We've got a water utility that wants driverless pallet stackers for its spares depots. They'd carry pallets of valves and pipe fittings from goods-in to low racking, finding their way by laser, with storekeepers walking about. It goes to public tender, so every figure we quote gets checked. Their own fitters will do the repairs, so wearing parts should be stock items where possible. Plan on 200 a year.

It has to take 1,400 kg at a 600 mm load centre up to 2.2 m, in half a minute or less. The pallets are 800 x 1,200 mm ones to EN 13698-1, entered from the 800 mm side. Floors are level, dry concrete with dips of up to 10 mm. It also rides the goods lifts: door 1.1 m wide and 2.3 m high, car 2.4 m deep, 30 mm gap at the sill. It should turn within a 2 m radius and do 1.3 m/s empty, 1 m/s loaded. I want 750 kg with the battery, because they move trucks between depots on a one-tonne tail lift. ISO 3691-4 applies. It charges itself at their existing 24 V, 100 A stations, in 2.5 hours from flat. Those have two sprung contacts, one 86 mm above the other, midway 167 mm above the floor, standing 90 mm out from the station's face. The storekeepers also want a screen of about 21 inches on the truck, with an ordinary keyboard and mouse.

Build cost needs to stay under about €18,000 or we lose on price. Remember what we are: a steel fabricator with a small machine shop. There's no money for tools that cost tens of thousands, and we have two fitters for final assembly.

## Design

## What 1,400 kg at 600 mm asks

The payload weighs 13.7 kN. Its centre lies 650 mm behind the carriage's rear face, because the fork shanks take 50 mm. Three cases size the truck: full load at full height, full load on the legs, and an emergency stop with a load.

| Choice | Taken | Rejected, and why |
|---|---|---|
| Support | Legs under the forks | Counterweight: with the load and the truck's centre each 700 mm from the wheels, it takes 1,400 kg just to balance. Legs outside the pallet: about 1,050 mm wide with clearances, in a 1,100 mm door |
| Mast | Two stages, doubled by chains | One stage: the carriage's top rises to 2.76 m, and so would the fixed mast |
| Lift | One central cylinder | Two at the sides: a second cylinder and hose, for a view that no driver needs |
| Drive | One steered wheel | Two driven wheels: a second traction motor, gearbox and drive |
| Covers | Vacuum formed | Injection moulded: the large tools exceed the budget |

The load centre is 172 mm inside the load rollers' axis, so the load's weight can't tip the truck over its fork end.

## Forks and legs in a 100 mm opening

The pallet's openings are 100 mm high and 227.5 mm wide. Each fork is 180 mm wide and 85 mm high when lowered. That leaves 15 mm above it and 15 mm beside the outer block; tapered noses help it in. A pallet standing in a 10 mm dip still leaves 5 mm, where a fork 90 mm high would have none. Any lower, and a load roller whose partner drops into such a dip would rise out of its window in the fork: it reaches 80 + 5 = 85 mm.

A bent 6 mm channel alone sees 335 MPa at the end of the heel (6.87 kN x 560 mm / 11,480 mm³), almost S355's yield. Two 20 mm ribs inside it, 60 mm deep there, bring this to 160 MPa on their own. They rise into the carriage on a 40 mm radius.

The legs are solid 100 x 60 mm bar. The payload puts 6.0 kN on each leg's rollers, 861 mm behind the mast's foot: 87 MPa, or about 105 with the truck's own weight. A 6 mm box section of that size sees 158 MPa from the payload alone, beside welds that feel it with every pallet. Solid bar costs 74 kg more per truck.

## Lifting through chains

The cylinder carries payload and carriage twice and the inner mast once: 2 x (13.7 + 1.0) + 1.2 = 30.6 kN. A 50 mm bore gives 33 kN at 170 bar. Its 1,100 mm stroke becomes 2,200 mm at the forks. The 40 mm rod, steadied at the yoke and under the inner mast's top beam, 1.33 m apart at full lift, buckles at about 147 kN.

Each leaf chain carries 7.4 kN and breaks at 44.5. The barrel stands on the chassis, so the hose never moves.

## Mast rollers 319 mm apart

At full lift the inner mast hangs on rollers only 319 mm apart. Each takes (13.7 kN x 730 mm - 14.7 kN x 40 mm) / (2 x 319 mm) = 14.8 kN, about 15.3 with the carriage's own moment. They are rated at 22 kN.

One C section, 119 x 50 mm, serves all four uprights. It has no track on its back, so the inner ones get welded rails, ground to an 89 mm gap. The top rollers run between these, on ears above the outer mast. An I section would save the rails, but adds a second mast section to buy.

## Driving, steering and stopping

- **Traction:** 3,000 rpm through 24:1 and a 230 mm wheel gives 1.5 m/s. The rated 109 N m pushes with 950 N; rolling the laden truck at 2% takes 440.
- **Steering:** turning the standing wheel takes about 0.6 x 5.6 kN x 75 mm / 4 = 63 N m. The 200 W motor gives 140 through 50:1 and a 5:1 gear pair. Slewing ring and gearhead sit in seats milled into the deck in one set-up, which fixes the gears' centres. The deck is screwed in, so welding can't distort them.
- **Brake:** 20 N m becomes 480 at the wheel, or 1.85 m/s² laden. The gearbox is rated at 500.
- **Grip:** rigid castors would lift the drive wheel out of a dip. Sprung ones go from 1.0 to 1.6 kN each over 10 mm, so the wheel gives up about 1.3 of its estimated 4 kN when empty.
- **Sills:** the load rollers sit in rocking pairs at 108 mm pitch, so one has floor under it while the other crosses the gap.

## People, docking and leads

Two corner scanners guard the drive end and the sides, and a pressure-sensitive bumper wraps round the drive end. The design saves the cost of a third scanner at the forks, and holds the truck to 0.3 m/s when they lead. That isn't enough: it can still pin a storekeeper against the racking, so a safety-rated detector must stop the truck for anyone beyond the fork tips; where it sees past a pallet has to be worked out. The lidar stands on a hoop above the lowered mast.

The charging strips stay dead until the truck has docked. The drive unit's leads rise along the steering axis, where they only twist. The forks' cable runs over a sheave, on a radius of ten times its diameter, to a sprung tensioner. The head's leads go down inside the hoop.

## Materials and processes at 200 a year

| Pieces | Material | Process, and what it asks |
|---|---|---|
| Body walls, deck, panels | S235 | Laser cut, some bent; flat blanks |
| Uprights, legs | S355 | Sawn from stock sections |
| Forks, carriage, ties | S355 | Laser cut, bent, welded |
| Crosshead, steering gears | 42CrMo4 | Turned, then milled or hobbed |
| Pulleys, top stubs, axles | C45 | Turned; pulley treads hardened |
| Covers, console, head | ABS | Vacuum formed; draft and round edges |
| Electrical plate | 5052 aluminium | Laser cut, left bare for heat |
| Charging block | Acetal | Milled |

Motors, gearbox, slewing ring, cylinder, power pack, mast rollers, castors, sensors and battery are bought.

## Assembly and service

1. Weld and coat the chassis with its outer mast, the inner mast and the carriage.
2. Screw in the deck; fit rockers, castors and the electrical plate.
3. Build the drive unit on the bench and raise it from below.
4. Lower inner mast, cylinder and carriage into the outer mast together, then dowel on the top rollers and hang the chains.
5. Add power pack, hose, battery, bumper, head, screen and covers.

Five slotted shims lie over each castor; one comes out for every 2 mm of drive tyre wear. With three out the tyre is changed; the other two make up for scatter in the welded shelf's height. The legs then have 2 mm under them with both ends of the truck in 10 mm dips (17 - 10 - 5), of which the laden legs' bending takes about 0.6; what the tyre's squash takes has to be worked out. The 58 kg battery needs a hoist and must come out sideways under the head.

## Check against the brief

| Target | Verdict |
|---|---|
| 2.2 m | Met: 2,265 mm at the top switch |
| 1,400 kg at 600 mm | To be tested; the fork's notch is estimated at 184 MPa |
| Half a minute | To be tested; about 19 s expected |
| Pallet entry | Fits on a level floor: 15 mm above, 15 mm beside; whether the truck steers that closely is to be tested, as is a pallet standing in a 10 mm dip, which leaves 100 - 10 - 85 = 5 mm; at the fork tips a drive wheel in another dip takes 2.7 of these, and a worn tyre 1.6 |
| Lift door and car | Met: 980 of 1,100 mm wide, 2,048 of 2,300 high, 2,091 of 2,400 long (2,181 with a pallet against the heel's radius) |
| 2 m turning radius | Met: 1.75 m at the bumper's corner |
| 1.3 and 1 m/s | Met on level floor with the drive end leading and the forks low, by the figures above; missed with the forks leading or raised above 0.2 m, at 0.3 m/s, and with more than 20 degrees of steering, at 0.6 m/s; these limits protect people: does the utility accept them? |
| 750 kg | Missed: about 860, largely legs, uprights and ribbed forks; under the tail lift's tonne, but that rating holds only for a load close to the vehicle, so the lift's load chart must be checked for a truck 2.1 m long; hollow legs would save only 74 of the 110 kg over, so will the utility take 860? |
| Dips and sill | To be tested |
| Station contacts | Met: the strips lie 86 mm apart, midway 167 mm up, and 57 mm behind the bumper's front, within the 90 mm reach; a worn tyre lowers them by 7 mm, half of what their 28 mm height allows |
| 2.5 h charge | To be tested; 180 Ah / 100 A = 1.8 h before taper; a battery too flat to close the charge contactor must be unplugged and charged by hand: does the utility accept that? |
| Screen, keyboard, mouse | Met: 21.5 inch display and a desk |
| Stock wearing parts | Met for bearings, rollers, castors, chains and drive wheel; chain pulleys, cable sheave, rocker pins and charging strips are our own spares |
| ISO 3691-4 | Missed until the fork end has its detector; the rest is to be tested |
| €18,000 | Not costed; served by one cylinder, one driven wheel, two scanners and formed covers; the detector at the forks adds to it; all must be priced before the tender |
| Two fitters, 200 a year | Not shown: that is about a working day per truck, so assembly must be timed |
| No costly tools | Not shown: the four forming tools need quotes |

Weak spots: the brake uses 96% of the gearbox's rating, and a laden stop asks 0.75 of grip from the wheel's standing load; an empty one asks more than 1 (4.2 kN on 4), so the wheel slides. Before release the gearbox must be checked at the brake's highest torque, and the stopping distance with a sliding wheel. The heel's radius keeps a pallet 40 mm off the shank, so the centre of an evenly loaded one lies at 640 mm, not 600; forks and mast have yet to be calculated for that. The raised mast blocks part of the lidar's view; what it must still see at each rack is to be settled. Sideways stability at full lift needs a sum, then a tilt test: the load rollers' pairs stand only 390 mm apart. With 17 mm under them, the legs touch where the floor breaks downward by more than about 2.7 degrees, so the tail lift's edge needs a trial. The pallet sensors sit at 130 mm with the forks down: they see a pallet that stands on the floor, but look 1 mm over one that the forks carry, whose top lies 44 mm above them (85 + 44 = 129 mm). They have yet to move about 15 mm down the carriage.

The model that follows doesn't yet have the detector at the forks. That holds up its release, for the detector keeps people from being crushed.

design.py (build123d, millimetres) builds the pieces and their assembly, and ends with product, the parts list, where each made piece names the folder of its shop programs. Its other words: bodies: what moves as one, the first standing still; joins: how the copies of a body hold; joints: a tree, each at 0 in the pose drawn; stops: copies that meet at the end of a range; couples: gears, screws, belts and cables; rolls: how it runs on the floor; springs: their two ends; cables: drawn only; order: each copy with the way it comes from, and how far; show: about six seconds of the product at work; along: threaded on before the wire is fixed; carries: the load of its use; yearly: how many are made in a year; spec: the ratings, loads, sizes and flows of such a product; drives: what moves each axis; tools: tool points with their payload; unit: two parts of one bought reducer or screw. Part 1 of 5:

FILE: design.py
"""Automatic pallet stacker: 1,400 kg to 2.2 m, laser guided, with one steered drive wheel.

x runs across, y from the drive end to the fork tips, z up. Plates of the weldments keep the truck's own
coordinates in their plane, so that a hole has the same numbers in both of the pieces that it joins.
"""

import math
from functools import cache

from build123d import *


HANDS = (1, -1)
BASE = (Align.CENTER, Align.CENTER, Align.MIN)
UP, DOWN, RIGHT, LEFT, FRONT, BACK = (0, 0, 1), (0, 0, -1), (1, 0, 0), (-1, 0, 0), (0, -1, 0), (0, 1, 0)
PITCH = {3: 0.5, 4: 0.7, 5: 0.8, 6: 1, 8: 1.25, 10: 1.5, 12: 1.75, 16: 2, 20: 2.5}  # metric coarse threads
CLEAR = {3: 3.4, 4: 4.5, 5: 5.5, 6: 6.6, 8: 9, 10: 11, 12: 13.5, 16: 17.5, 20: 21}  # their clearance holes
PRESS, BEARING_PRESS = 0.04, 0.016  # interference on the diameter: a plain press fit, and a bearing's ring
EDGE_BREAK = 0.3  # the chamfer that is milled or ground on the cut edges that a hand meets


def grid(xs, ys):
    return [(x, y) for x in xs for y in ys]


def mirrored(*points):
    return [(hand * x, y) for x, y in points for hand in HANDS]


def circle_of(radius, count, start=0.0):
    return [(radius * math.cos(a), radius * math.sin(a)) for a in (math.radians(start + 360 * k / count) for k in range(count))]


def tan(degrees):
    return math.tan(math.radians(degrees))


def toward(plan, rise=0.0):
    """A unit vector: plan degrees from the front (-y) round to +x, and rise degrees above the horizontal."""
    a, b = math.radians(plan), math.radians(rise)
    return Vector(math.sin(a) * math.cos(b), -math.cos(a) * math.cos(b), math.sin(b))


# Main cover and console
COVER_FOOT, COVER_CREASE, COVER_TOP = 250, 900, 987
COVER_HALF, COVER_DEPTH, COVER_WALL = 404, 215, 3
COVER_LEAN, COVER_CROWN, SHOULDER_SLOPE = 4, 6600, 54
COVER_CORNER, COVER_FACET = (325, 8), 50  # where each corner facet starts, and its angle in plan
COVER_BLEND, COVER_EDGE, RIM_EDGE, POCKET_EDGE = 50, 14, 6, 4
FORM_DRAFT, FORM_RUN = 3, 30  # the run is what a forming tool has beyond the trim line
NOTCH_DRAFT = 1.5  # the seam between cover and console opens toward the front
NOTCH = ((197, 755), (269, 899))  # x and z of the console's lower and upper corner
RECESS, RECESS_DEPTH = ((107, 574), (158, 755)), 14
GROOVE = (307, 265, 300)  # half length, bottom, top
COVER_SCREW_Y, COVER_SCREW_Z = 195, (320, 600, 880)
CONSOLE_WALL, CONSOLE_GAP, CONSOLE_SET_BACK, CONSOLE_EDGE = 2.5, 1, 6, 9
DESK_EDGE, DESK_SLOPE = (88, 937), 6  # y and z of the front edge of the console's top
DESK = Plane((0, *DESK_EDGE), x_dir=RIGHT, z_dir=toward(0, 90 - DESK_SLOPE))
TRAY, TRAY_Y, TRAY_DEPTH, TRAY_WALL, TRAY_RIM, TRAY_DRAFT = (440, 68, 12), 74, 7, 2, 8, 20  # the desk's well is a piece of its own
PANEL = Plane((0, 80, 882), x_dir=RIGHT, z_dir=toward(0, 25))  # floor of the button pocket
PANEL_POCKET, PANEL_PLATE, PANEL_T = (140, 56), (262, 98), 2
PANEL_HOLE = 22.3  # IEC 60947-5-1 mounting hole
STOP_AT, CONTROLS = (-80, 18), grid((-36, 5, 46, 87), (26, -18))
PANEL_SCREWS = mirrored((120, 32), (120, -32))

# Chassis
HALF, SKIRT_T, SKIRT_Y, SKIRT_R, SKIRT_Z = 401, 6, 6, 150, (25, 248)
INSIDE = HALF - SKIRT_T
CORNER = Vector(HALF - SKIRT_R, SKIRT_Y + SKIRT_R, 0)  # centre of the skirt's right corner
BODY_END, SIDE_T, SIDE_FLANGE, ROOF_T, LID_T = 770, 5, 45, 6, 3
SIDE_TOP = COVER_TOP - ROOF_T
MAST_TAB, MAST_TAB_R = 75, 8  # length and root radius of the tab that ties each side panel to the outer mast; the mast's leads pass in front of it
BULKHEAD_Y, WALL_T, REAR_T, FLOOR_T = 420, 6, 5, 3
BULKHEAD_WINDOW = (-280, 185, 400, 930)  # the electrical plate closes it
CASTOR_H, SHIM_T, SHIMS = 165, 2, 5  # one shim comes out over each castor for every 2 mm that the drive tyre loses
SHELF_X, SHELF_Z, SHELF_T = 212, CASTOR_H + SHIMS * SHIM_T, 12
WEB_X, WEB_T = 222, 10
DECK_Z, DECK_T, DECK_FRONT, DECK_BACK = 332, 15, 40, 395
DECK_TOP, DECK_HALF = DECK_Z + DECK_T, WEB_X + WEB_T
LEDGE = (35, 12)  # the flat bar that carries the deck and the battery
DECK_SCREWS = grid((208, -208), (60, 140, 290, 370))
ROOF_LIP, STAY_Z, STAY_T = (262, 912), 928, 6  # half width and bottom of the lip behind the console
TOP_SCREW_X, ROOF_SCREW_Y, LID_SCREW_Y = 373, (245, 395), (455, 735)
SIDE_STOP_AT, ISOLATOR_AT = (280, 900), (480, 552)
VENT_AT, VENT_SCREWS = (315, 812), grid((-52.5, 52.5), (-52.5, 52.5))  # 120 mm fan pattern
FENDER_Y, FENDER_Z, FENDER_SIZE, FENDER_PITCH, FENDER_FLOOR = 545, 170, (430, 110, 30), (-160, 0, 160), 14.5
LEAD_HOLES, LEAD_HOLE = ((358, 800), (358, 900)), 60  # power and signal leads through the bulkhead, beside the battery's way out
MAST_LEAD, MAST_HOLE, WIRE_HOLE = (358, 720, 900), 44, 20  # the ways of the mast's leads and the height encoder's lead into the body
KEYBOARD_LEADS, ROOF_HOLE = ((-15, 250), (40, 250)), 20

# Bumper, scanners and charging block
BUMPER_HALF, BUMPER_FRONT, BUMPER_END, BUMPER_R = 490, -73, 315, 130
BUMPER_Z, BUMPER_T, EDGE_W, EDGE_Z, EDGE_GRIP = 59, 5, 34, (40, 72), 8
EDGE_RIBS, EDGE_RIB = (14, 21, 28), (3, 1.5)  # along the top of the edge: their places from its outside; width and height
BRACKET, BRACKET_L, BRACKET_SCREW = (30, 5), 43, (3, 20)  # EN 10056 angle under the plate: leg and wall; the screw, beside its middle and out from the skirt
BRACKET_X, BRACKET_Y, BRACKET_SPREAD = (60, 200), (170, 295), 16  # on the front, on the sides, and degrees to each side of a scanner
SCANNER_ANGLE, SCANNER_R, SCANNER_SIDE, SCANNER_SCREWS, SCANNER_THREAD = 40, 192, 64, mirrored((20, 0)), 13
LEVEL_SCREWS, LEVEL_GAP = [(0, -20), *mirrored((26, 22))], 2  # each hood stands on three set screws, which level its scanner by 2 degrees each way
HOOD_T, HOOD_HEIGHT, HOOD_W, HOOD_LIP_W, HOOD_REACH = 3, 134, 100, 80, 82
GLAND_ANGLE, GLAND_Z, EDGE_GLAND, SHELF_LEAD, SHELF_HOLE = 10, 108, (-110, 46), (261, 100), 30
CHARGER_Z, CHARGER, CHARGER_FACE, CHARGER_T, CHARGER_RIM = 167, (284, 150), (212, 126), 20, 11
STRIP, STRIP_T, STRIP_SINK, STRIP_Z, STRIP_PITCH = (184, 28), 6, 4, 43, 66
STRIP_BACK, TERMINAL_L, TERMINAL_HOLE = CHARGER_T - STRIP_SINK, 30, 12.5  # a brass post is screwed to the back of each strip
STRIP_POCKET, STRIP_COUNTERSINK, CHARGER_COUNTERBORE = (STRIP[0] + 0.6, STRIP[1] + 0.6, 4.3), 13.44, (13, 11.6)  # the countersink takes an ISO 10642 M6
CHARGER_SCREWS, CHARGER_GROOVE = mirrored((65, 0)), (196, 3, 1.5, 12)  # creepage grooves: length, width, depth, offset

# Legs and load rollers
LEG_X, LEG_W, LEG_H, LEG_Z, LEG_END, CROSS_WALL = 195, 100, 60, 17, 1530, 6
LEG_TOP = LEG_Z + LEG_H
LEG_CHEEK_T, LEG_CHEEK_LAP, ROCKER_T, ROCKER_H, ROCKER_Y, ROCKER_ARM, PIN_D = 12, 70, 8, 44, 1640, 54, 20
ROCK, ROCK_STOP = 6, (8, 100, 8)  # degrees that a rocker follows an uneven floor, and the bars on the cheeks that stop it there, below the legs' top
ROLLER_D, ROLLER_W, AXLE_D, AXLE_END, AXLE_SHOULDER = 80, 70, 20, 16, 41
ROLLER_PLAY = 0.6  # end play, so that the rocker's plates never squeeze the bearings
SPACER_D, SPACER_BORE, SPACER_L = 26, 20.5, AXLE_SHOULDER - (ROLLER_W + ROLLER_PLAY) / 2
OVER_CHEEKS, PIN_SHIM = LEG_W + 2 * LEG_CHEEK_T, 2  # leg and cheeks stay as rolled, and shims under the circlip take up their scatter
PIN_GRIP = OVER_CHEEKS + PIN_SHIM + 0.5
ROCK_STOP_Z = ROCKER_H / 2 / math.cos(math.radians(ROCK)) + ROCK_STOP[1] / 2 * tan(ROCK)  # above the pin

# Drive unit and castors
STEER_Y, WHEEL_D, WHEEL_W, WHEEL_SCREWS = 215, 230, 75, circle_of(42, 5, 90)
MODULE, GEAR_TEETH, PINION_TEETH, BACKLASH = 3, 90, 18, 0.2
PINION_X = -MODULE * (GEAR_TEETH + PINION_TEETH) / 2
GEAR_Z, GEAR_W, GEAR_BOSS, PINION_W, PINION_BORE, PINION_KEY = 275, 22, 200, 26, 16, (5, 2.3)
SLEW_BORE, SLEW_RACE, SLEW_D, SLEW_W = 160, 205, 260, 35
SLEW_SINK, GEARHEAD_NOSE, SEAT_PLAY = 3, 60, 0.04  # ring and gearhead sit in seats that are milled together, and so fix the gears' centres
SLEW_TOP = DECK_Z + SLEW_SINK
SLEW_Z = SLEW_TOP - SLEW_W
DECK_CLAMPS = mirrored((160, 75), (160, 355))  # holes that hold the deck on the mill
SLEW_INNER, SLEW_OUTER = circle_of(91, 8, 22.5), circle_of(117, 8, 22.5)
MOTOR_Z, MOTOR_L, MOTOR_SCREWS = 355, 200, circle_of(72.5, 4, 45)  # 130 mm servo frame
BRAKE_L, BRAKE_SCREWS, ENCODER_SCREWS = 48.4, circle_of(56, 3, 90), mirrored((35, 0))
COUNTER_X, HELICAL_RATIO, BEVEL_RATIO, GEARHEAD_RATIO = 75, 4, 6, 50
GEARHEAD_SCREWS = grid((-36, 36), (-36, 36))
HOME_Z, STOP_LUG, STOP_BAR, STOP_BAR_L, STOP_BAR_X = 259, (166, 24, 234, 244), 25, 58, -36.5  # lug: reach, width, bottom, top
CASTOR_AT, CASTOR_D, CASTOR_W, CASTOR_TRAIL, CASTOR_SCREWS = (290, 280), 115, 55, 30, grid((-40, 40), (-52.5, 52.5))
CASTOR_PLATE, CASTOR_PLATE_T, CASTOR_DROOP, CASTOR_BUMP = (110, 135, 10), 8, 5, 15  # the plate's width, length and corner; the travel down and up from a level floor
CASTOR_POSTS, CASTOR_BRIDGE, CASTOR_SPRING = mirrored((46, CASTOR_TRAIL)), -30, (21, 30, 66)  # spring: bore, outside, fitted length

# Mast
STROKE, OVERRUN = 1100, 10  # the cylinder's, which the chains double, and what the carriage has left before its stop
MAST_Y, CHANNEL_W, CHANNEL_H, CHANNEL_WALL = 660, 119, 50, 15  # 0.6 of play for the rollers
OUTER_X, INNER_X, INNER_SET_BACK = 331, 272, 18  # backs of the channels
OUTER_Y = MAST_Y + CHANNEL_W / 2
INNER_Y = OUTER_Y + INNER_SET_BACK
FOOT_T = 15
MAST_FOOT, OUTER_TOP, EAR_TOP, INNER_TOP = LEG_TOP + FOOT_T, 1520, 1595, 1655
RAIL_W, RAIL_Z = 32, (360, 1615)  # the bars on the inner channels' backs, between which the top rollers run
RAIL_BAR, RAIL_LAND = 16, 3  # the bar is bevelled to this land for a weld right through, and then ground level with the channel's track
CROWN_Z, CROWN_T, CROWN_HALF, CROWN_FRONT = 1530, 15, 350, 580
TIE_Z, TIE_T, TIE_GLAND_Z, LIFTING_EYES, INNER_TIE_Z = 1350, 12, 1372, mirrored((200, 1475)), (157, 237)
CREEP_SWITCH, TOP_SWITCH, SWITCH_REACH, SWITCH_BACK, SWITCH_FLAG = (-247, 200), (185, TIE_GLAND_Z), 14, 36, (30, 282)  # the flag's width and top
BEAM, BEAM_HOLE, BEAM_ACCESS = (100, 50, 6), 17, 25  # the rod's end floats 2.5 each way in these holes
MAST_ROLLER_D, MAST_ROLLER_W, STUB_D, STUB_COLLAR, STUB_SHIM, STUB_SEAT, STUB_REACH = 88.4, 30, 45, 10, 2, 22, 44
STUB_PILOT, STUB_RECESS = (20, 10), (25, 10)  # diameter and depth: of the hole that places a stub, and of the room for the side roller
WELDED_COLLAR, STUB_WELD = 56, 6  # a welded stub's collar, and the leg of the fillet weld all round it
TOP_COLLAR, EAR_BACK, STUB_DOWELS, DOWEL = 80, 785, mirrored((30, 0)), (10, 24)  # two dowels place and clock a top stub, and take its 15 kN
DOWEL_TIGHT, DOWEL_SLIP = 9.97, 10.05  # their reamed holes in the ear and in the stub's collar
LOW_ROLLER_Z, TOP_ROLLER_Z, CARRIAGE_ROLLER_Z = 146, 1565, (146, 497)  # the mast's rollers are 1,419 apart when lowered and 319 at full lift
BARREL_D, BARREL_BORE, BARREL_TOP, ROD_D, PORT_Z, HOSE_Y = 63, 50, 1440, 40, 127, 635
HOSE_R = 120  # an EN 853 2SN hose of DN 8 bends no tighter than 115
CROSSHEAD_Z, CROSSHEAD_D, CROSSHEAD_FLAT, CROSSHEAD_SEAT, CROSSHEAD_HALF, JOURNAL_D = 1570, 60, 21, 44, 70, 25
KEEPER_T, KEEPER_HALF, KEEPER_GAP = 5, 62, 3.5
CAP_D, CAP_T, CAP_PAD, CAP_THREAD, CAP_SLEEVE, CAP_SCREWS = 100, 10, (24, 3), 32, 10, mirrored((36, 0))
CAP_Z, CAP_TOP = CROSSHEAD_Z + CROSSHEAD_FLAT + KEEPER_T, INNER_TOP - CAP_PAD[1]
PULLEY_W, PULLEY_D, PULLEY_TREAD, PULLEY_FLANGE, PULLEY_LIP, CHAIN_R, CHAIN_D = 32, 96, 66, 5, 2, 40, 13
PULLEY_ROOT, PULLEY_RELIEF = 1, (2.5, 0.6, 0.5)  # the radius beside the hardened tread; width, depth and corner of the grinding wheel's run-out in the bearing's seat
CHAIN_X = CROSSHEAD_HALF + PULLEY_W / 2
SHEAVE_X, SHEAVE_W, SHEAVE_D, SHEAVE_R, SHEAVE_BORE, FORK_CABLE = 131, 30, 112, 50, 20, 5  # carries the forks' cable, on a radius of ten diameters
SHEAVE_GROOVE, SHEAVE_TREAD, SHEAVE_CLIP = 8, 2 * SHEAVE_R - FORK_CABLE, SHEAVE_X + SHEAVE_W / 2 + 0.2
YOKE_Z, YOKE_T, YOKE_DEPTH = 1400, 25, 60
YOKE_FLANGE, YOKE_FLANGE_T, YOKE_SCREWS = (-110, 110, 1362, 1500), 12, grid((-90, -30, 30, 90), (1380, 1480))  # the rated load adds 1.4 kN to each lower screw
GUARD_Z, GUARD_T, GUARD_SCREWS = (980, TIE_Z - 3), 1.5, grid((OUTER_X - CHANNEL_WALL / 2, CHANNEL_WALL / 2 - OUTER_X), (1020, 1320))  # in line with the webs
GUARD_SLOT, GUARD_PITCH, GUARD_SLOTS = (126, 4), (138, 16), (4, 21)  # a slot, their pitch and their number, across and up
CLIP_Y, CLIP_Z, CLIP_EYE = 692, (1020, 1200, 1360), (-18, 11.5)
WIRE_AT, WIRE_OUTLET, WIRE_SCREWS = (-135, 748), (-22, 17), mirrored((42, 0))
WIRE_X, WIRE_Y = WIRE_AT[0] + WIRE_OUTLET[0], WIRE_AT[1] + WIRE_OUTLET[1]

# Carriage and forks
CARRIAGE_Y, CARRIAGE_T, CARRIAGE_HALF, CARRIAGE_TOP = 803, 15, 300, 560
NOTCH_HALF, NOTCH_Z = 180, 440  # the plate is open at the top, where the pulleys and the chain keeper arrive at full lift
CHEEK_X, CHEEK_T = INNER_X - CHANNEL_WALL - STUB_REACH, 15
HEEL = CARRIAGE_Y + CARRIAGE_T
LUG_X, LUG_Z, LUG_T = (62, 176), 300, 20
TENSIONER_AT, TENSIONER_D, TENSIONER_BORE, TENSIONER_SHOULDER, TENSIONER_FLANGE = (SHEAVE_X, INNER_Y + 44), 20, 14.5, 22.5, (30, 14)
TENSIONER_RANGE, SPRING_WIRE, SPRING_D, SPRING_COILS, SPRING_FITTED, SPRING_FREE = (-10, 35), 2, 27, 14, 80, 102  # it follows 2.5% of chain wear, and pulls with 9 to 42 N
SHANK, SHANK_H, HEEL_R = 50, 260, 40  # the ribs rise at the heel and carry the fork's moment into the carriage
FORK_L, FORK_W, FORK_H, FORK_T, FORK_R, FORK_TOP = SHANK + 1150, 180, 60, 6, 10, 85  # enters an EN 13698-1 pallet, also one that stands in a 10 mm dip
NOSE_L, NOSE_R, NOSE_T, NOSE_H, NOSE_RAMP = 140, 50, 4, 32, 90
RIB_X, RIB_T, RIB_TAPER, RIB_SLOT = LEG_W / 2 + 4, 20, (400, 630), SHANK + HEEL_R + 3  # RIB_X is their inner face
ROLLER_WINDOW = (80, 56, 8)  # over each load roller: lowered forks lie on the legs, not on the rollers
CONDUIT_D, CONDUIT_WALL, CONDUIT_L, CONDUIT_Z = 8, 1.5, FORK_L - NOSE_L - 20, FORK_TOP - 20
CONDUIT_X = LEG_X - FORK_W / 2 + FORK_T + CONDUIT_D / 2  # on the inner wall of each fork
TIP_SCREWS = [(0, FORK_L - 35), (0, FORK_L - 60)]
PALLET_SENSORS, SPLITTER_AT, SPLITTER_SCREWS, SPLITTER_SOCKETS = mirrored((182, 130)), (175, 235), [(0, 37), (0, -37)], (-21, -7, 7, 21)

# Hoop and head
HOOP_X, HOOP_Y, HOOP_KNEE, HOOP_LEAN, HOOP_D, HOOP_WALL, HOOP_R = 270, 630, 1680, 12, 35, 2, 62
HOOP_FOOT_T, HOOP_SCREWS, HOOP_HOLE = 8, mirrored((28, -30)), 25
HOOP_Z = CROWN_Z + CROWN_T + HOOP_FOOT_T
HEAD_Y, HEAD_Z, HEAD_FLOOR_T = 585, 1802, 5
HEAD_HALF, HEAD_FRONT, HEAD_BACK, HEAD_HEIGHT, HEAD_WALL = 191, 82, 74, 175, 2.5
HEAD_GAP = 1  # the shell hangs on its pillars, clear of the floor
HEAD_FLAT, HEAD_SLOPE, HEAD_DRAFT, HEAD_CROWN, HEAD_CORNER, HEAD_EDGE = 96, 31, 3, 400, 10, 6
HOOP_NOTCH, HEAD_LEAD_X, HEAD_LEAD_HOLE = HOOP_D + 1, 40, 20  # the hoop runs through the head
WINDOW, WINDOW_Z, LIDAR_HOLE = (104, 42), 88, 72
WINDOW_PLANE = Plane((0, -HEAD_FRONT - 2, WINDOW_Z), x_dir=RIGHT, z_dir=toward(0, -HEAD_DRAFT))  # square to the shell's back
POSTS, POST_D, POST_L, PILLAR_L, LIDAR_GUARD_D = mirrored((62, 0)), 12, 65, 60, 142
POST_STUD, POST_RELIEF, POST_THREAD = 14, (4.4, 2), 10  # an M6 stud below and an M5 hole above
STOOL_T, STOOL_HALF, STOOL_Y, STOOL_SCREWS = 3, 82, (-38, 24), grid((-97, 97), (-26, 12))
STOOL_TOP = HEAD_HEIGHT - HEAD_WALL - PILLAR_L
LIDAR_SCREWS, CAMERA_SCREWS = grid((-35, 35), (-15, 15)), [(0, -30), (0, 0)]
SPOTS, SPOT_TILT = mirrored((127, -4)), 20

# Screen
SCREEN_Y, SCREEN_DEPTH, SCREEN_HALF, SCREEN_LEG, SCREEN_SILL = 218, 64, 325, 44, 1046
SCREEN_EAVE, SCREEN_ARCH, SCREEN_CORNER, SCREEN_ROLL = 1514, 1551, 42, 1300
FACE_T, SKIN_T, SCREEN_FOOT_T = 4, 2, 6
DISPLAY_Z, DISPLAY, GLASS = 1262, (500, 305), (468, 270)
BEZEL_HALF, BEZEL_TOP, BEZEL_SCREWS = 288, 1466, mirrored((246, 1064), (246, 1450))
VESA = grid((-50, 50), (-50, 50))  # VESA 100, M4
SCREEN_FOOT_AT, SCREEN_FOOT_SCREWS = (SCREEN_HALF - SCREEN_LEG / 2, SCREEN_Y + (SCREEN_DEPTH + FACE_T - SKIN_T) / 2), [(0, 19), (0, -19)]
NAME_PLATE, NAME_PLATE_Z = (60, 48, 0.5), 1495
SIDE_LAMP_Z = 1342
LAMP_STUDS, LAMP_STUD_L, LAMP_NIPPLE = mirrored((28, 0)), 10, 10  # two studs keep a lamp from turning

# Supply and controls
BATTERY, BATTERY_Y, BATTERY_SCREWS = (580, 144, 410), 504, grid((-313, 313), (-50, 50))  # it lifts out in front of the mast's crown
BATTERY_Z, BATTERY_EAR = 250, 380  # it hangs by two ears, whose screws a hand reaches from above
CONNECTOR_AT, CONNECTOR_SCREWS = (215, LEAD_HOLES[0][1]), [(0, 0), (30, 0)]
PACK_AT, PACK_SCREWS, PACK_PORT, PACK_FOOT = (315, 515), grid((-63, 63), (-18, 18)), 30, 14
FILLER_REACH = 205  # from the bulkhead to the middle of the oil tank's cap
RACK, RACK_T, RACK_SCREWS = (-380, 225, 372, 960), 6, grid((-365, 210), (390, 575, 945))
RACK_Y = BULKHEAD_Y - RACK_T
UNITS = {  # x and z on the electrical plate; width, height, depth; studs, plugs, cooling grooves
    "Traction drive": (-82, 470, 200, 150, 62, 5, 4, 11),
    "Steering drive": (-289, 470, 150, 100, 45, 5, 5, 8),
    "Pump drive": (122, 470, 140, 150, 62, 4, 3, 7),
    "Main contactor": (165, 660, 56, 70, 70, 2, 1, 0),
    "Charge contactor": (80, 660, 56, 70, 70, 2, 1, 0),
    "Precharge": (-95, 760, 50, 40, 30, 2, 1, 0),
    "Converter": (-50, 660, 110, 70, 40, 0, 3, 7),
    "Main fuse": (160, 780, 90, 36, 32, 2, 0, 0),
    "Charge fuse": (160, 736, 70, 28, 28, 2, 0, 0),
    "Control fuse": (160, 826, 50, 24, 24, 2, 0, 0),
    "Steering fuse": (160, 600, 50, 24, 24, 2, 0, 0),
    "Minus bar": (20, 770, 120, 24, 22, 6, 0, 0),
    "Computer": (-245, 850, 200, 130, 60, 0, 6, 13),
    "Safety controller": (-40, 870, 152, 96, 70, 0, 8, 0),
    "Radio switch": (120, 885, 110, 66, 34, 0, 5, 0),
}
BOARD_AT, BOARD, BOARD_T, BOARD_LIFT = (-250, 660), (160, 100), 1.6, 10
BOARD_HOLES, BOARD_PLUGS = grid((-75, 75), (-45, 45)) + grid((-40.5, 40.5), (-22, 22)), (-54, -27, 0, 27, 54)  # terminals stand along both long edges


# Features that many pieces share. Each adds to, or cuts from, the sketch or part that is being built.


def rect(x0, x1, y0, y1, radius=0.0, mode=Mode.ADD):
    with Locations(((x0 + x1) / 2, (y0 + y1) / 2)):
        if radius:
            RectangleRounded(abs(x1 - x0), abs(y1 - y0), radius, mode=mode)
        else:
            Rectangle(abs(x1 - x0), abs(y1 - y0), mode=mode)


def holes(points, d, about=(0, 0)):
    with Locations(*[(about[0] + x, about[1] + y) for x, y in points]):
        Circle(d / 2, mode=Mode.SUBTRACT)


def block(x0, x1, y0, y1, z0, z1, mode=Mode.ADD):
    with Locations(((x0 + x1) / 2, (y0 + y1) / 2, (z0 + z1) / 2)):
        Box(abs(x1 - x0), abs(y1 - y0), abs(z1 - z0), mode=mode)


def rods(d, z0, z1, points=((0, 0),), plane=Plane.XY, mode=Mode.ADD):
    """Round bars square to a plane, from z0 to z1 above it."""
    with Locations(*[plane.location * Pos(x, y, (z0 + z1) / 2) for x, y in points]):
        Cylinder(d / 2, abs(z1 - z0), mode=mode)


def bores(d, z0, z1, points=((0, 0),), plane=Plane.XY):
    rods(d, z0, z1, points, plane, Mode.SUBTRACT)


def blind_threads(d, depth, points=((0, 0),), plane=Plane.XY):
    """Tapped holes that go down from a plane, drilled three pitches deeper than their thread."""
    bores(d, -depth, 0, points, plane)
    bores(round(d - PITCH[d], 1), -depth - 3 * PITCH[d], 0, points, plane)


def turned(points, mode=Mode.ADD):
    """Revolves an outline of (radius, z) about z."""
    with BuildSketch(Plane.XZ) as half:
        Polygon(*points, align=None)
    revolve(half.sketch, Axis.Z, mode=mode)


def hexagon(across, z0, z1, mode=Mode.ADD):
    with BuildSketch(Plane.XY.offset(z0)) as flats:
        RegularPolygon(across / 2, 6, major_radius=False)
    extrude(flats.sketch, z1 - z0, mode=mode)


def round_at(sketch, points, radius):
    """Rounds the corners of a sketch that lie nearest to the points."""
    fillet([sketch.vertices().sort_by_distance((*p, 0))[0] for p in points], radius)


def bent(points, t, radii):
    """The section of a bent strip: one face runs through the points, the metal lies to the left of it, and radii are the inside radii."""
    path = [Vector(*p) for p in points]
    lefts = [Vector(-(b - a).Y, (b - a).X).normalized() for a, b in zip(path, path[1:])]
    other = [p + (a + b) * (t / (1 + a.dot(b))) for p, a, b in zip(path, [lefts[0], *lefts], [*lefts, lefts[-1]])]
    with BuildSketch() as section:
        Polygon(*[(p.X, p.Y) for p in path + other[::-1]], align=None)
        for k, radius in enumerate(radii, 1):
            inner, outer = (other[k], path[k]) if lefts[k - 1].cross(lefts[k]).Z > 0 else (path[k], other[k])
            round_at(section, [(inner.X, inner.Y)], radius)
            round_at(section, [(outer.X, outer.Y)], radius + t)
    return section.sketch


def flange(root, out, way, width, t, leg, angle=90):
    """A flange that leaves a sheet along out and is bent toward way, on an inside radius of t. root is the middle of the bend's start, on the inside face."""
    reach, a = t * tan(angle / 2), math.radians(angle)
    end = (reach + (reach + leg) * math.cos(a), (reach + leg) * math.sin(a))
    plane = Plane(root, x_dir=out, z_dir=Vector(out).cross(Vector(way)))
    extrude(plane.location * bent([end, (reach, 0), (-1, 0)], t, [t]), width / 2, both=True)


# Formed covers


def faceted(facets, inset=0.0):
    """The convex body behind facets (point, outward normal) and their mirror images in x, each moved in by inset."""
    with BuildPart() as body:
        Box(1400, 1800, 4400)
        for point, normal in facets:
            for hand in (1, -1) if abs(normal.X) > 1e-6 else (1,):
                facet = Plane((hand * point[0], *point[1:]), z_dir=(hand * normal.X, normal.Y, normal.Z))
                split(bisect_by=facet.offset(-inset), keep=Keep.BOTTOM)
    return body.part


def creases(shape, y_max=1e9, z_min=-1e9):
    """The sharp edges of a shape that reach in front of y_max and above z_min."""
    sharp = []
    for edge, faces in ((e, [f for f in shape.faces() if any(e.is_same(k) for k in f.edges())]) for e in shape.edges()):
        box, middle = edge.bounding_box(), edge @ 0.5
        if len(faces) == 2 and box.min.Y < y_max and box.max.Z > z_min and faces[0].normal_at(middle).dot(faces[1].normal_at(middle)) < 0.9995:
            sharp.append(edge)
    return sharp


def blended(facets, radius, inset=0.0):
    """A faceted body with all of its edges rounded."""
    with BuildPart() as body:
        add(faceted(facets, inset))
        fillet(body.edges(), radius - inset)
    return body.part


def front_y(z):
    """Where the cover's leaning front lies at the height z, in the middle."""
    return (z - COVER_FOOT) * tan(COVER_LEAN)


def notch_facets(draft, y):
    """The floor and the flanks of the console's notch, through its outline at y; draft opens them toward the front."""
    (x0, z0), (x1, z1) = NOTCH
    flank = Vector(z1 - z0, 0, x0 - x1).normalized()
    lean = Vector(0, tan(draft), 0)
    return [((0, y, z0), Vector(0, 0, -1) + lean), ((x0, y, z0), flank + lean), ((x1, y, z1), Vector(1, 0, 0) + lean)]


@cache
def cover_form(inset):
    """The main cover as a solid that runs on behind and below it: inset 0 is its outside, the wall its inside."""
    back, low = COVER_DEPTH + FORM_RUN, COVER_FOOT - FORM_RUN
    leaning = Plane((0, 0, COVER_FOOT), x_dir=(1, 0, 0), z_dir=toward(180, 90 - COVER_LEAN))
    facets = [((COVER_HALF, COVER_DEPTH, 0), toward(90 - FORM_DRAFT)), ((*COVER_CORNER, 0), toward(COVER_FACET)), ((0, back, 0), toward(180)), ((0, 0, low), toward(0, -90)), ((0, 0, COVER_TOP + 10), toward(0, 90))]
    top = [((0, front_y(COVER_CREASE), COVER_CREASE), toward(0, SHOULDER_SLOPE)), ((0, COVER_DEPTH, COVER_TOP), toward(0, 90 - FORM_DRAFT))]
    (x0, z0), (x1, z1) = RECESS
    flank = Vector(z1 - z0, 0, x0 - x1).normalized() + Vector(0, 0.8, 0)
    recess = [((0, front_y(z0) + RECESS_DEPTH, z0), -toward(0, COVER_LEAN)), ((0, front_y(z0), z0), toward(180, -45)), ((x0, front_y(z0), z0), flank), ((0, 0, z1 + 60), toward(0, 90)), ((0, -30, 0), toward(0))]
    half, z0, z1 = GROOVE
    groove = [((0, RECESS_DEPTH, z0), toward(180)), ((0, 0, z0), toward(180, -55)), ((0, 0, z1), toward(180, 55)), ((half, 6, 0), toward(125)), ((0, -30, 0), toward(0))]
    notch = [*notch_facets(NOTCH_DRAFT, COVER_DEPTH), ((0, 0, 1200), toward(0, 90)), ((0, -80, 0), toward(0)), ((0, back + 80, 0), toward(180))]
    with BuildPart() as form:
        with BuildSketch(leaning.offset(-150)):
            with Locations((0, COVER_CROWN)):
                Circle(COVER_CROWN - inset)
        extrude(amount=1100)
        add(faceted(facets, inset), mode=Mode.INTERSECT)
        fillet([e for e in creases(form.part, back - 10) if e.bounding_box().size.Z > 500], COVER_BLEND - inset)
        add(faceted(top, inset), mode=Mode.INTERSECT)
        fillet([e for e in creases(form.part, back - 10, 800) if e.bounding_box().size.X > 100 and e.center().Y > 120], 60 - inset)
        fillet(creases(form.part, back - 10, 800), COVER_EDGE - inset)
        for pocket in (recess, groove):
            add(blended(pocket, POCKET_EDGE, -inset), mode=Mode.SUBTRACT)
        add(blended(notch, 2 * POCKET_EDGE, -inset), mode=Mode.SUBTRACT)
        fillet(creases(form.part, back - 10, low + 10), RIM_EDGE - inset)
    return form.part


def trimmed(low, high):
    """The box between two corners, to which a formed shell is trimmed."""
    return Solid.make_box(*(Vector(high) - Vector(low)), Plane(low))


def make_cover():
    with BuildPart() as cover:
        add(cover_form(0))
        add(cover_form(COVER_WALL), mode=Mode.SUBTRACT)
        add(trimmed((-500, -50, COVER_FOOT), (500, COVER_DEPTH, 1100)), mode=Mode.INTERSECT)
        for hand, z in grid(HANDS, COVER_SCREW_Z):
            bores(CLEAR[6], -6, 1, plane=cover_screw_plane(hand, z))
    return cover.part


@cache
def console_form(inset):
    """The black console as a solid that runs on behind it, with the pocket for the button plate."""
    back = COVER_DEPTH + FORM_RUN
    sides = [(Vector(point) - normal.normalized() * CONSOLE_GAP, normal) for point, normal in notch_facets(-NOTCH_DRAFT, COVER_DEPTH)]
    facets = [((0, front_y(COVER_CREASE) + CONSOLE_SET_BACK, COVER_CREASE), toward(0, COVER_LEAN)), ((0, front_y(COVER_CREASE) + CONSOLE_SET_BACK, COVER_CREASE), toward(0, 45)), ((0, *DESK_EDGE), toward(0, 90 - DESK_SLOPE)), ((0, back, 0), toward(180))]
    pocket = [(PANEL.origin, -PANEL.z_dir), (PANEL.from_local_coords((0, -PANEL_POCKET[1], 0)), toward(180, -60)), (PANEL.from_local_coords((PANEL_POCKET[0], 0, 0)), toward(110)), ((0, -30, 0), toward(0)), ((0, 0, 1050), toward(0, 90))]
    with BuildPart() as form:
        add(faceted([(tuple(p), n) for p, n in sides + facets], inset))
        fillet(creases(form.part, back - 10), CONSOLE_EDGE - inset)
        add(blended([(tuple(p), n) for p, n in pocket], 2 * POCKET_EDGE, -inset), mode=Mode.SUBTRACT)
        fillet(creases(form.part, back - 10), RIM_EDGE - inset)
    return form.part


def make_console():
    with BuildPart() as console:
        add(console_form(0))
        add(console_form(CONSOLE_WALL), mode=Mode.SUBTRACT)
        add(trimmed((-500, -50, 0), (500, COVER_DEPTH, 1100)), mode=Mode.INTERSECT)
        bores(PANEL_HOLE, -4, 1, [STOP_AT, *CONTROLS], PANEL)
        bores(CLEAR[4], -4, 1, PANEL_SCREWS, PANEL)
        with BuildSketch(DESK), Locations((0, TRAY_Y)):
            RectangleRounded(*TRAY)
        extrude(amount=-CONSOLE_WALL, mode=Mode.SUBTRACT)
    return console.part


def tray_form(wall):
    """The well in the desk, upside down: wall 0 is its hollow."""
    length, width, corner = TRAY
    with BuildPart() as form:
        with BuildSketch():
            RectangleRounded(length + 2 * wall, width + 2 * wall, corner + wall)
        extrude(amount=TRAY_DEPTH + wall, taper=TRAY_DRAFT)
        fillet(form.edges().group_by(Axis.Z)[-1], POCKET_EDGE + wall)
    return form.part


def make_desk_tray():
    with BuildPart() as tray:
        Box(TRAY[0] + 2 * TRAY_RIM, TRAY[1] + 2 * TRAY_RIM, TRAY_WALL, align=BASE)
        add(tray_form(TRAY_WALL))
        add(tray_form(0), mode=Mode.SUBTRACT)
    return tray.part


@cache
def head_form(inset):
    """The head as a solid that runs on below it. Its origin is on its floor, under the lidar."""
    facets = [((HEAD_HALF, 0, 0), toward(90, HEAD_DRAFT)), ((0, HEAD_BACK, 0), toward(180, HEAD_DRAFT)), ((0, 0, HEAD_HEIGHT), toward(0, 90)), ((HEAD_FLAT, 0, HEAD_HEIGHT), toward(90, 90 - HEAD_SLOPE))]
    with BuildPart() as form:
        with Locations((0, HEAD_CROWN - HEAD_FRONT, -FORM_RUN)):
            Cone(HEAD_CROWN - inset + FORM_RUN * tan(HEAD_DRAFT), HEAD_CROWN - inset - 200 * tan(HEAD_DRAFT), 200 + FORM_RUN, rotation=(0, 0, 90), align=BASE)
        add(faceted(facets, inset), mode=Mode.INTERSECT)
        fillet([e for e in creases(form.part, z_min=0) if e.bounding_box().size.Z > 100], HEAD_CORNER - inset)
        fillet([e for e in creases(form.part, z_min=HEAD_HEIGHT - 20) if e.bounding_box().size.Z < 1 and e.bounding_box().size.X < 1], 30 - inset)
        fillet(creases(form.part, z_min=0), HEAD_EDGE - inset)
    return form.part


def make_head_shell():
    with BuildPart() as shell:
        add(head_form(0))
        add(head_form(HEAD_WALL), mode=Mode.SUBTRACT)
        add(trimmed((-300, -300, HEAD_GAP), (300, 300, 300)), mode=Mode.INTERSECT)
        with BuildSketch(WINDOW_PLANE):
            SlotOverall(*WINDOW, rotation=90)
        extrude(amount=-20, mode=Mode.SUBTRACT)
        bores(LIDAR_HOLE, HEAD_HEIGHT - 4, HEAD_HEIGHT)
        bores(CLEAR[6], HEAD_HEIGHT - 4, HEAD_HEIGHT, POSTS)
        block(-HEAD_HALF, HEAD_HALF, HOOP_Y - HEAD_Y - HOOP_NOTCH / 2, HOOP_Y - HEAD_Y + HOOP_NOTCH / 2, 0, HOOP_NOTCH, Mode.SUBTRACT)
    return shell.part


def make_button_plate():
    with BuildPart() as plate:
        with BuildSketch():
            RectangleRounded(*PANEL_PLATE, 20)
            holes([STOP_AT, *CONTROLS], PANEL_HOLE)
            holes(PANEL_SCREWS, CLEAR[4])
        extrude(amount=PANEL_T)
    return plate.part


def make_console_stay():
    """Reaches from the roof's lip to the back of the button pocket."""
    back = PANEL.offset(-CONSOLE_WALL)
    tip, knee = back.from_local_coords((0, -42, 0)), back.from_local_coords((0, (STAY_Z - back.origin.Z) / back.y_dir.Z, 0))
    with BuildPart() as stay:
        extrude(Plane.YZ * bent([(COVER_DEPTH + 1, STAY_Z), (knee.Y, knee.Z), (tip.Y, tip.Z)], STAY_T, [STAY_T]), 13, both=True)
        bores(4, -STAY_T, 0, [(0, v) for u, v in PANEL_SCREWS if u > 0], back)
    return stay.part


def make_roof():
    """Closes the drive bay and carries the screen; its lip closes the step behind the keyboard."""
    half, bottom = ROOF_LIP
    root = COVER_DEPTH + 1 + 2 * ROOF_T
    with BuildPart() as roof:
        with BuildSketch(Plane.XY.offset(SIDE_TOP)):
            rect(-HALF, HALF, COVER_DEPTH + 2, BULKHEAD_Y + 2, 2)
            rect(-half - ROOF_T, half + ROOF_T, COVER_DEPTH, root, mode=Mode.SUBTRACT)
            for hand in HANDS:
                rect(hand * half, hand * (half + ROOF_T), COVER_DEPTH, root + ROOF_T, mode=Mode.SUBTRACT)
            holes(grid((TOP_SCREW_X, -TOP_SCREW_X), ROOF_SCREW_Y), CLEAR[5])
            for foot in mirrored(SCREEN_FOOT_AT):
                holes(SCREEN_FOOT_SCREWS, CLEAR[6], foot)
                holes([foot], ROOF_HOLE)
            holes(KEYBOARD_LEADS, ROOF_HOLE)
        extrude(amount=ROOF_T)
        flange((0, root, SIDE_TOP), FRONT, DOWN, 2 * half, ROOF_T, SIDE_TOP - ROOF_T - bottom)
    return roof.part


def make_battery_lid():
    with BuildPart() as lid:
        with BuildSketch() as outline:
            rect(-HALF, HALF, BULKHEAD_Y + 4, BODY_END, 4)
            rect(SIDE_FLANGE - HALF, HALF - SIDE_FLANGE, MAST_Y - 7, BODY_END + 20, 4, Mode.SUBTRACT)
            holes(grid((TOP_SCREW_X, -TOP_SCREW_X), LID_SCREW_Y), CLEAR[5])
            with Locations((0, 470)):  # hand hole
                SlotOverall(110, 30, mode=Mode.SUBTRACT)
        extrude(amount=LID_T)
    return lid.part


# Screen


def screen_edge():
    """The corners of the housing's outline, from the foot of the right leg over the arch."""
    return [(SCREEN_HALF, COVER_TOP), (SCREEN_HALF, SCREEN_EAVE), (0, SCREEN_ARCH), (-SCREEN_HALF, SCREEN_EAVE), (-SCREEN_HALF, COVER_TOP)]


def screen_outline():
    gap = SCREEN_HALF - SCREEN_LEG
    with BuildSketch() as outline:
        Polygon(*screen_edge(), (-gap, COVER_TOP), (-gap, SCREEN_SILL), (gap, SCREEN_SILL), (gap, COVER_TOP), align=None)
        round_at(outline, [(0, SCREEN_ARCH)], SCREEN_ROLL)
        round_at(outline, mirrored((SCREEN_HALF, SCREEN_EAVE)), SCREEN_CORNER)
        round_at(outline, mirrored((gap, SCREEN_SILL)), SKIN_T)
    return outline.sketch


def make_screen_face():
    with BuildPart() as face:
        with BuildSketch(Plane.XZ):
            add(screen_outline())
            with Locations((0, DISPLAY_Z)):
                RectangleRounded(DISPLAY[0] + 6, DISPLAY[1] + 6, 4, mode=Mode.SUBTRACT)
            holes(BEZEL_SCREWS, 4)
        extrude(amount=-FACE_T)
    return face.part


def make_screen_back():
    with BuildPart() as back:
        with BuildSketch(Plane.XZ):
            add(screen_outline())
            holes(VESA, CLEAR[4], (0, DISPLAY_Z))
            with Locations((0, SCREEN_EAVE - 45)), GridLocations(70, 12, 6, 3):
                SlotOverall(56, 5, mode=Mode.SUBTRACT)
        extrude(amount=SKIN_T)
    return back.part


def make_screen_rim():
    with BuildPart() as rim:
        section = bent(screen_edge(), SKIN_T, [SCREEN_CORNER - SKIN_T, SCREEN_ROLL - SKIN_T, SCREEN_CORNER - SKIN_T])
        extrude(Plane.XZ * section, SCREEN_DEPTH - FACE_T - SKIN_T, dir=BACK)
        middle = (SCREEN_DEPTH - FACE_T - SKIN_T) / 2
        bores(LAMP_NIPPLE + 1, -SCREEN_HALF, SCREEN_HALF, [(middle, SIDE_LAMP_Z)], Plane.YZ)
        bores(CLEAR[5], -SCREEN_HALF, SCREEN_HALF, [(middle, SIDE_LAMP_Z + z) for z, _ in LAMP_STUDS], Plane.YZ)
    return rim.part


def make_screen_sill():
    gap = SCREEN_HALF - SCREEN_LEG
    with BuildPart() as sill:
        section = bent([(-gap, COVER_TOP), (-gap, SCREEN_SILL), (gap, SCREEN_SILL), (gap, COVER_TOP)], SKIN_T, [SKIN_T] * 2)
        extrude(Plane.XZ * section, SCREEN_DEPTH - FACE_T - SKIN_T, dir=BACK)
    return sill.part


def make_screen_foot():
    with BuildPart() as foot:
        with BuildSketch():
            Rectangle(SCREEN_LEG - 2 * SKIN_T, SCREEN_DEPTH - FACE_T - SKIN_T)
            holes([(0, 0)], ROOF_HOLE)
            holes(SCREEN_FOOT_SCREWS, 6)
        extrude(amount=SCREEN_FOOT_T)
    return foot.part


def make_bezel():
    with BuildPart() as bezel:
        with BuildSketch(Plane.XZ):
            rect(-BEZEL_HALF, BEZEL_HALF, SCREEN_SILL, BEZEL_TOP, 4)
            with Locations((0, DISPLAY_Z)):
                RectangleRounded(*GLASS, 2, mode=Mode.SUBTRACT)
            holes(BEZEL_SCREWS, CLEAR[4])
        extrude(amount=SKIN_T)
    return bezel.part


# Hoop and head


def hoop_corners():
    top = HEAD_Z + HOOP_D / 2
    shoulder = HOOP_X - (top - HOOP_KNEE) * tan(HOOP_LEAN)
    return [(HOOP_X, HOOP_Z), (HOOP_X, HOOP_KNEE), (shoulder, top), (-shoulder, top), (-HOOP_X, HOOP_KNEE), (-HOOP_X, HOOP_Z)]


def make_hoop():
    with BuildPart() as hoop:
        with BuildLine(Plane.XZ) as path:
            FilletPolyline(*hoop_corners(), radius=HOOP_R)
        with BuildSketch(Plane((HOOP_X, 0, HOOP_Z))):
            Circle(HOOP_D / 2)
            Circle(HOOP_D / 2 - HOOP_WALL, mode=Mode.SUBTRACT)
        sweep(path=path.line)
        bores(HEAD_LEAD_HOLE, 0, HOOP_D, [(HEAD_LEAD_X, HEAD_Z + HOOP_D / 2)], Plane.XZ)  # the head's cable comes out here
    return hoop.part


def make_hoop_foot():
    with BuildPart() as foot:
        with BuildSketch():
            rect(-45, 45, -47, 27, 8)
            holes([(0, 0)], HOOP_HOLE)
            holes(HOOP_SCREWS, CLEAR[10])
        extrude(amount=HOOP_FOOT_T)
    return foot.part


def make_head_floor():
    with BuildPart() as floor:
        with BuildSketch() as outline:
            with Locations((0, HEAD_CROWN - HEAD_FRONT)):
                Circle(HEAD_CROWN)
            rect(-HEAD_HALF, HEAD_HALF, -HEAD_FRONT - 1, HEAD_BACK, mode=Mode.INTERSECT)
            fillet(outline.vertices().filter_by(lambda v: abs(v.X) > HEAD_HALF - 1), HEAD_CORNER)
            holes(STOOL_SCREWS, 5)
            holes(SPOTS, CLEAR[12])
        extrude(amount=-HEAD_FLOOR_T)
    return floor.part


def make_lidar_stool():
    """Carries lidar, camera and shell."""
    toe, top = STOOL_HALF + 26, STOOL_TOP - STOOL_T
    leg = STOOL_HALF - STOOL_T
    with BuildPart() as stool:
        section = bent([(-toe, 0), (-leg, 0), (-leg, top), (leg, top), (leg, 0), (toe, 0)], STOOL_T, [STOOL_T] * 4)
        extrude(Plane.XZ.offset(-STOOL_Y[0]) * section, STOOL_Y[1] - STOOL_Y[0], dir=BACK)
        block(-16, 16, STOOL_Y[0] - 2, STOOL_Y[0], top, STOOL_TOP)
        flange((0, STOOL_Y[0] - 2, top), FRONT, DOWN, 32, STOOL_T, 60)
        bores(CLEAR[5], 0, STOOL_T, STOOL_SCREWS)
        bores(CLEAR[5], top, STOOL_TOP, LIDAR_SCREWS)
        bores(CLEAR[6], top, STOOL_TOP, POSTS)
        bores(26, top, STOOL_TOP)
        bores(CLEAR[4], 0, 100, [(x, WINDOW_Z + z) for x, z in CAMERA_SCREWS], Plane.XZ)
    return stool.part

def make_guard_post():
    r, neck, relief = POST_D / 2, POST_RELIEF[0] / 2, POST_RELIEF[1]
    with BuildPart() as post:
        turned([(0, -POST_STUD), (2.2, -POST_STUD), (3, 0.8 - POST_STUD), (3, -relief), (neck, -relief), (neck, 0), (r, 0), (r, POST_L - 0.5), (r - 0.5, POST_L), (0, POST_L)])
        blind_threads(5, POST_THREAD, plane=Plane.XY.offset(POST_L))
    return post.part


def make_lidar_guard():
    with BuildPart() as guard:
        with BuildSketch():
            Circle(LIDAR_GUARD_D / 2)
            holes(POSTS, CLEAR[5])
        extrude(amount=3)
    return guard.part


# Chassis


def gland_plane(hand):
    """On the outside of the skirt's corner, where a scanner's cable goes in."""
    way = toward(hand * GLAND_ANGLE)
    return Plane(Vector(hand * CORNER.X, CORNER.Y, GLAND_Z) + way * SKIRT_R, x_dir=UP, z_dir=way)


def make_skirt():
    with BuildPart() as skirt:
        section = bent([(-HALF, BODY_END), (-HALF, SKIRT_Y), (HALF, SKIRT_Y), (HALF, BODY_END)], SKIRT_T, [SKIRT_R - SKIRT_T] * 2)
        extrude(Plane.XY.offset(SKIRT_Z[0]) * section, SKIRT_Z[1] - SKIRT_Z[0], dir=UP)
        bores(6, -20, 0, [(x, CHARGER_Z) for x, _ in CHARGER_SCREWS], Plane.XZ)
        bores(26, -20, 0, [(0, CHARGER_Z + hand * STRIP_Z) for hand in HANDS], Plane.XZ)
        bores(6, -HALF, HALF, [(FENDER_Y + y, FENDER_Z) for y in FENDER_PITCH], Plane.YZ)
        for hand in HANDS:
            bores(16, -12, 0, plane=gland_plane(hand))  # M16 x 1.5
        bores(16, -20, 0, [EDGE_GLAND], Plane.XZ)
    return skirt.part


def make_castor_shelf():
    with BuildPart() as shelf:
        with BuildSketch() as outline:
            rect(SHELF_X, INSIDE, SKIRT_Y + SKIRT_T, BULKHEAD_Y)
            round_at(outline, [(INSIDE, SKIRT_Y)], SKIRT_R - SKIRT_T)
            holes(CASTOR_SCREWS, 10, CASTOR_AT)
            holes([SHELF_LEAD], SHELF_HOLE)
        extrude(amount=SHELF_T / 2, both=True)
    return shelf.part


def make_castor_shim():
    """Its slots are open, so that it slides out toward the drive wheel once the castor's screws are slack."""
    with BuildPart() as shim:
        with BuildSketch():
            RectangleRounded(*CASTOR_PLATE)
            for x, y in CASTOR_SCREWS:
                if x < 0:
                    holes([(x, y)], CLEAR[10])
                    rect(x, CASTOR_PLATE[0], y - CLEAR[10] / 2, y + CLEAR[10] / 2, mode=Mode.SUBTRACT)
        extrude(amount=SHIM_T)
    return shim.part


def make_deck_web():
    top = DECK_Z - LEDGE[1]
    with BuildPart() as web:
        with BuildSketch(Plane.YZ):
            Polygon((30, SHELF_Z + SHELF_T), (BULKHEAD_Y, SHELF_Z + SHELF_T), (BULKHEAD_Y, top), (DECK_FRONT, top), (30, top - 60), align=None)
            holes([(STEER_Y, HOME_Z)], 18.5)
        extrude(amount=WEB_T / 2, both=True)
    return web.part


def make_deck_ledge():
    """Lies on a web; the left one is the right one turned over."""
    width, height = LEDGE
    with BuildPart() as ledge:
        block(DECK_HALF - width, DECK_HALF, DECK_FRONT, BULKHEAD_Y, -height / 2, height / 2)
        bores(10, -height, height, [(x, y) for x, y in DECK_SCREWS if x > 0])
    return ledge.part


def make_drive_deck():
    """Screwed onto its ledges and welded to nothing, so that its seats stay as they were milled."""
    with BuildPart() as deck:
        with BuildSketch():
            rect(-DECK_HALF, DECK_HALF, DECK_FRONT, DECK_BACK, 10)
            holes(DECK_SCREWS, CLEAR[10])
            holes([(0, STEER_Y)], SLEW_RACE + 3)
            holes(SLEW_OUTER, CLEAR[8], (0, STEER_Y))
            holes(DECK_CLAMPS, CLEAR[8])
            holes([(PINION_X, STEER_Y)], GEARHEAD_NOSE + SEAT_PLAY)
            holes(GEARHEAD_SCREWS, 6, (PINION_X, STEER_Y))
        extrude(amount=DECK_T)
        bores(SLEW_D + SEAT_PLAY, 0, SLEW_SINK, [(0, STEER_Y)])
    return deck.part


def make_steering_stop():
    """One juts from the skirt and one from the bulkhead. The gearbox's lug meets it 4 degrees past the controller's range, before the leads wind up."""
    with BuildPart() as stop:
        Box(STOP_BAR, STOP_BAR, STOP_BAR_L, align=BASE)
    return stop.part


def wall_outline():
    """A wall across the body: it steps out above the skirt and clears the bends of the side panels."""
    side, top = HALF - SIDE_T, SIDE_TOP - SIDE_T
    right = [(INSIDE, LEG_TOP), (INSIDE, SKIRT_Z[1]), (side, SKIRT_Z[1]), (side, top - 8), (side - 8, top)]
    with BuildSketch() as outline:
        Polygon(*right, *[(-x, z) for x, z in right[::-1]], align=None)
    return outline.sketch


def make_bulkhead():
    with BuildPart() as wall:
        with BuildSketch(Plane.XZ):
            add(wall_outline())
            holes(RACK_SCREWS, 6)
            holes(PACK_SCREWS, 6, PACK_AT)
            holes([(PACK_PORT, 0)], 34, PACK_AT)
            holes(LEAD_HOLES, LEAD_HOLE)
            rect(*BULKHEAD_WINDOW, 30, Mode.SUBTRACT)
        extrude(amount=-WALL_T)
    return wall.part


def make_rear_wall():
    with BuildPart() as wall:
        with BuildSketch(Plane.XZ):
            add(wall_outline())
            holes([(0, PORT_Z)], 40)
            holes([(MAST_LEAD[0], MAST_LEAD[2])], MAST_HOLE)
            holes([(WIRE_AT[0], PORT_Z)], WIRE_HOLE)
            holes([CREEP_SWITCH], 18.5)
            holes(CONNECTOR_SCREWS, 5, CONNECTOR_AT)
        extrude(amount=REAR_T)
    return wall.part


def make_battery_floor():
    with BuildPart() as floor:
        with BuildSketch():
            rect(-INSIDE, INSIDE, BULKHEAD_Y + WALL_T, MAST_Y - REAR_T)
            holes([(0, BATTERY_Y)], 30)
        extrude(amount=FLOOR_T)
    return floor.part


def make_battery_ledge():
    with BuildPart() as ledge:
        block(-LEDGE[0] / 2, LEDGE[0] / 2, BULKHEAD_Y + WALL_T, MAST_Y - REAR_T, -LEDGE[1], 0)
        bores(6, -LEDGE[1], 0, [(0, BATTERY_Y + y) for x, y in BATTERY_SCREWS if x > 0])
    return ledge.part


def cover_screw_plane(hand, z):
    """On the outside of the cover's side wall, at one of its screws."""
    x = COVER_HALF - (COVER_DEPTH - COVER_SCREW_Y) * tan(FORM_DRAFT)
    return Plane((hand * x, COVER_SCREW_Y, z), x_dir=UP, z_dir=toward(hand * (90 - FORM_DRAFT)))
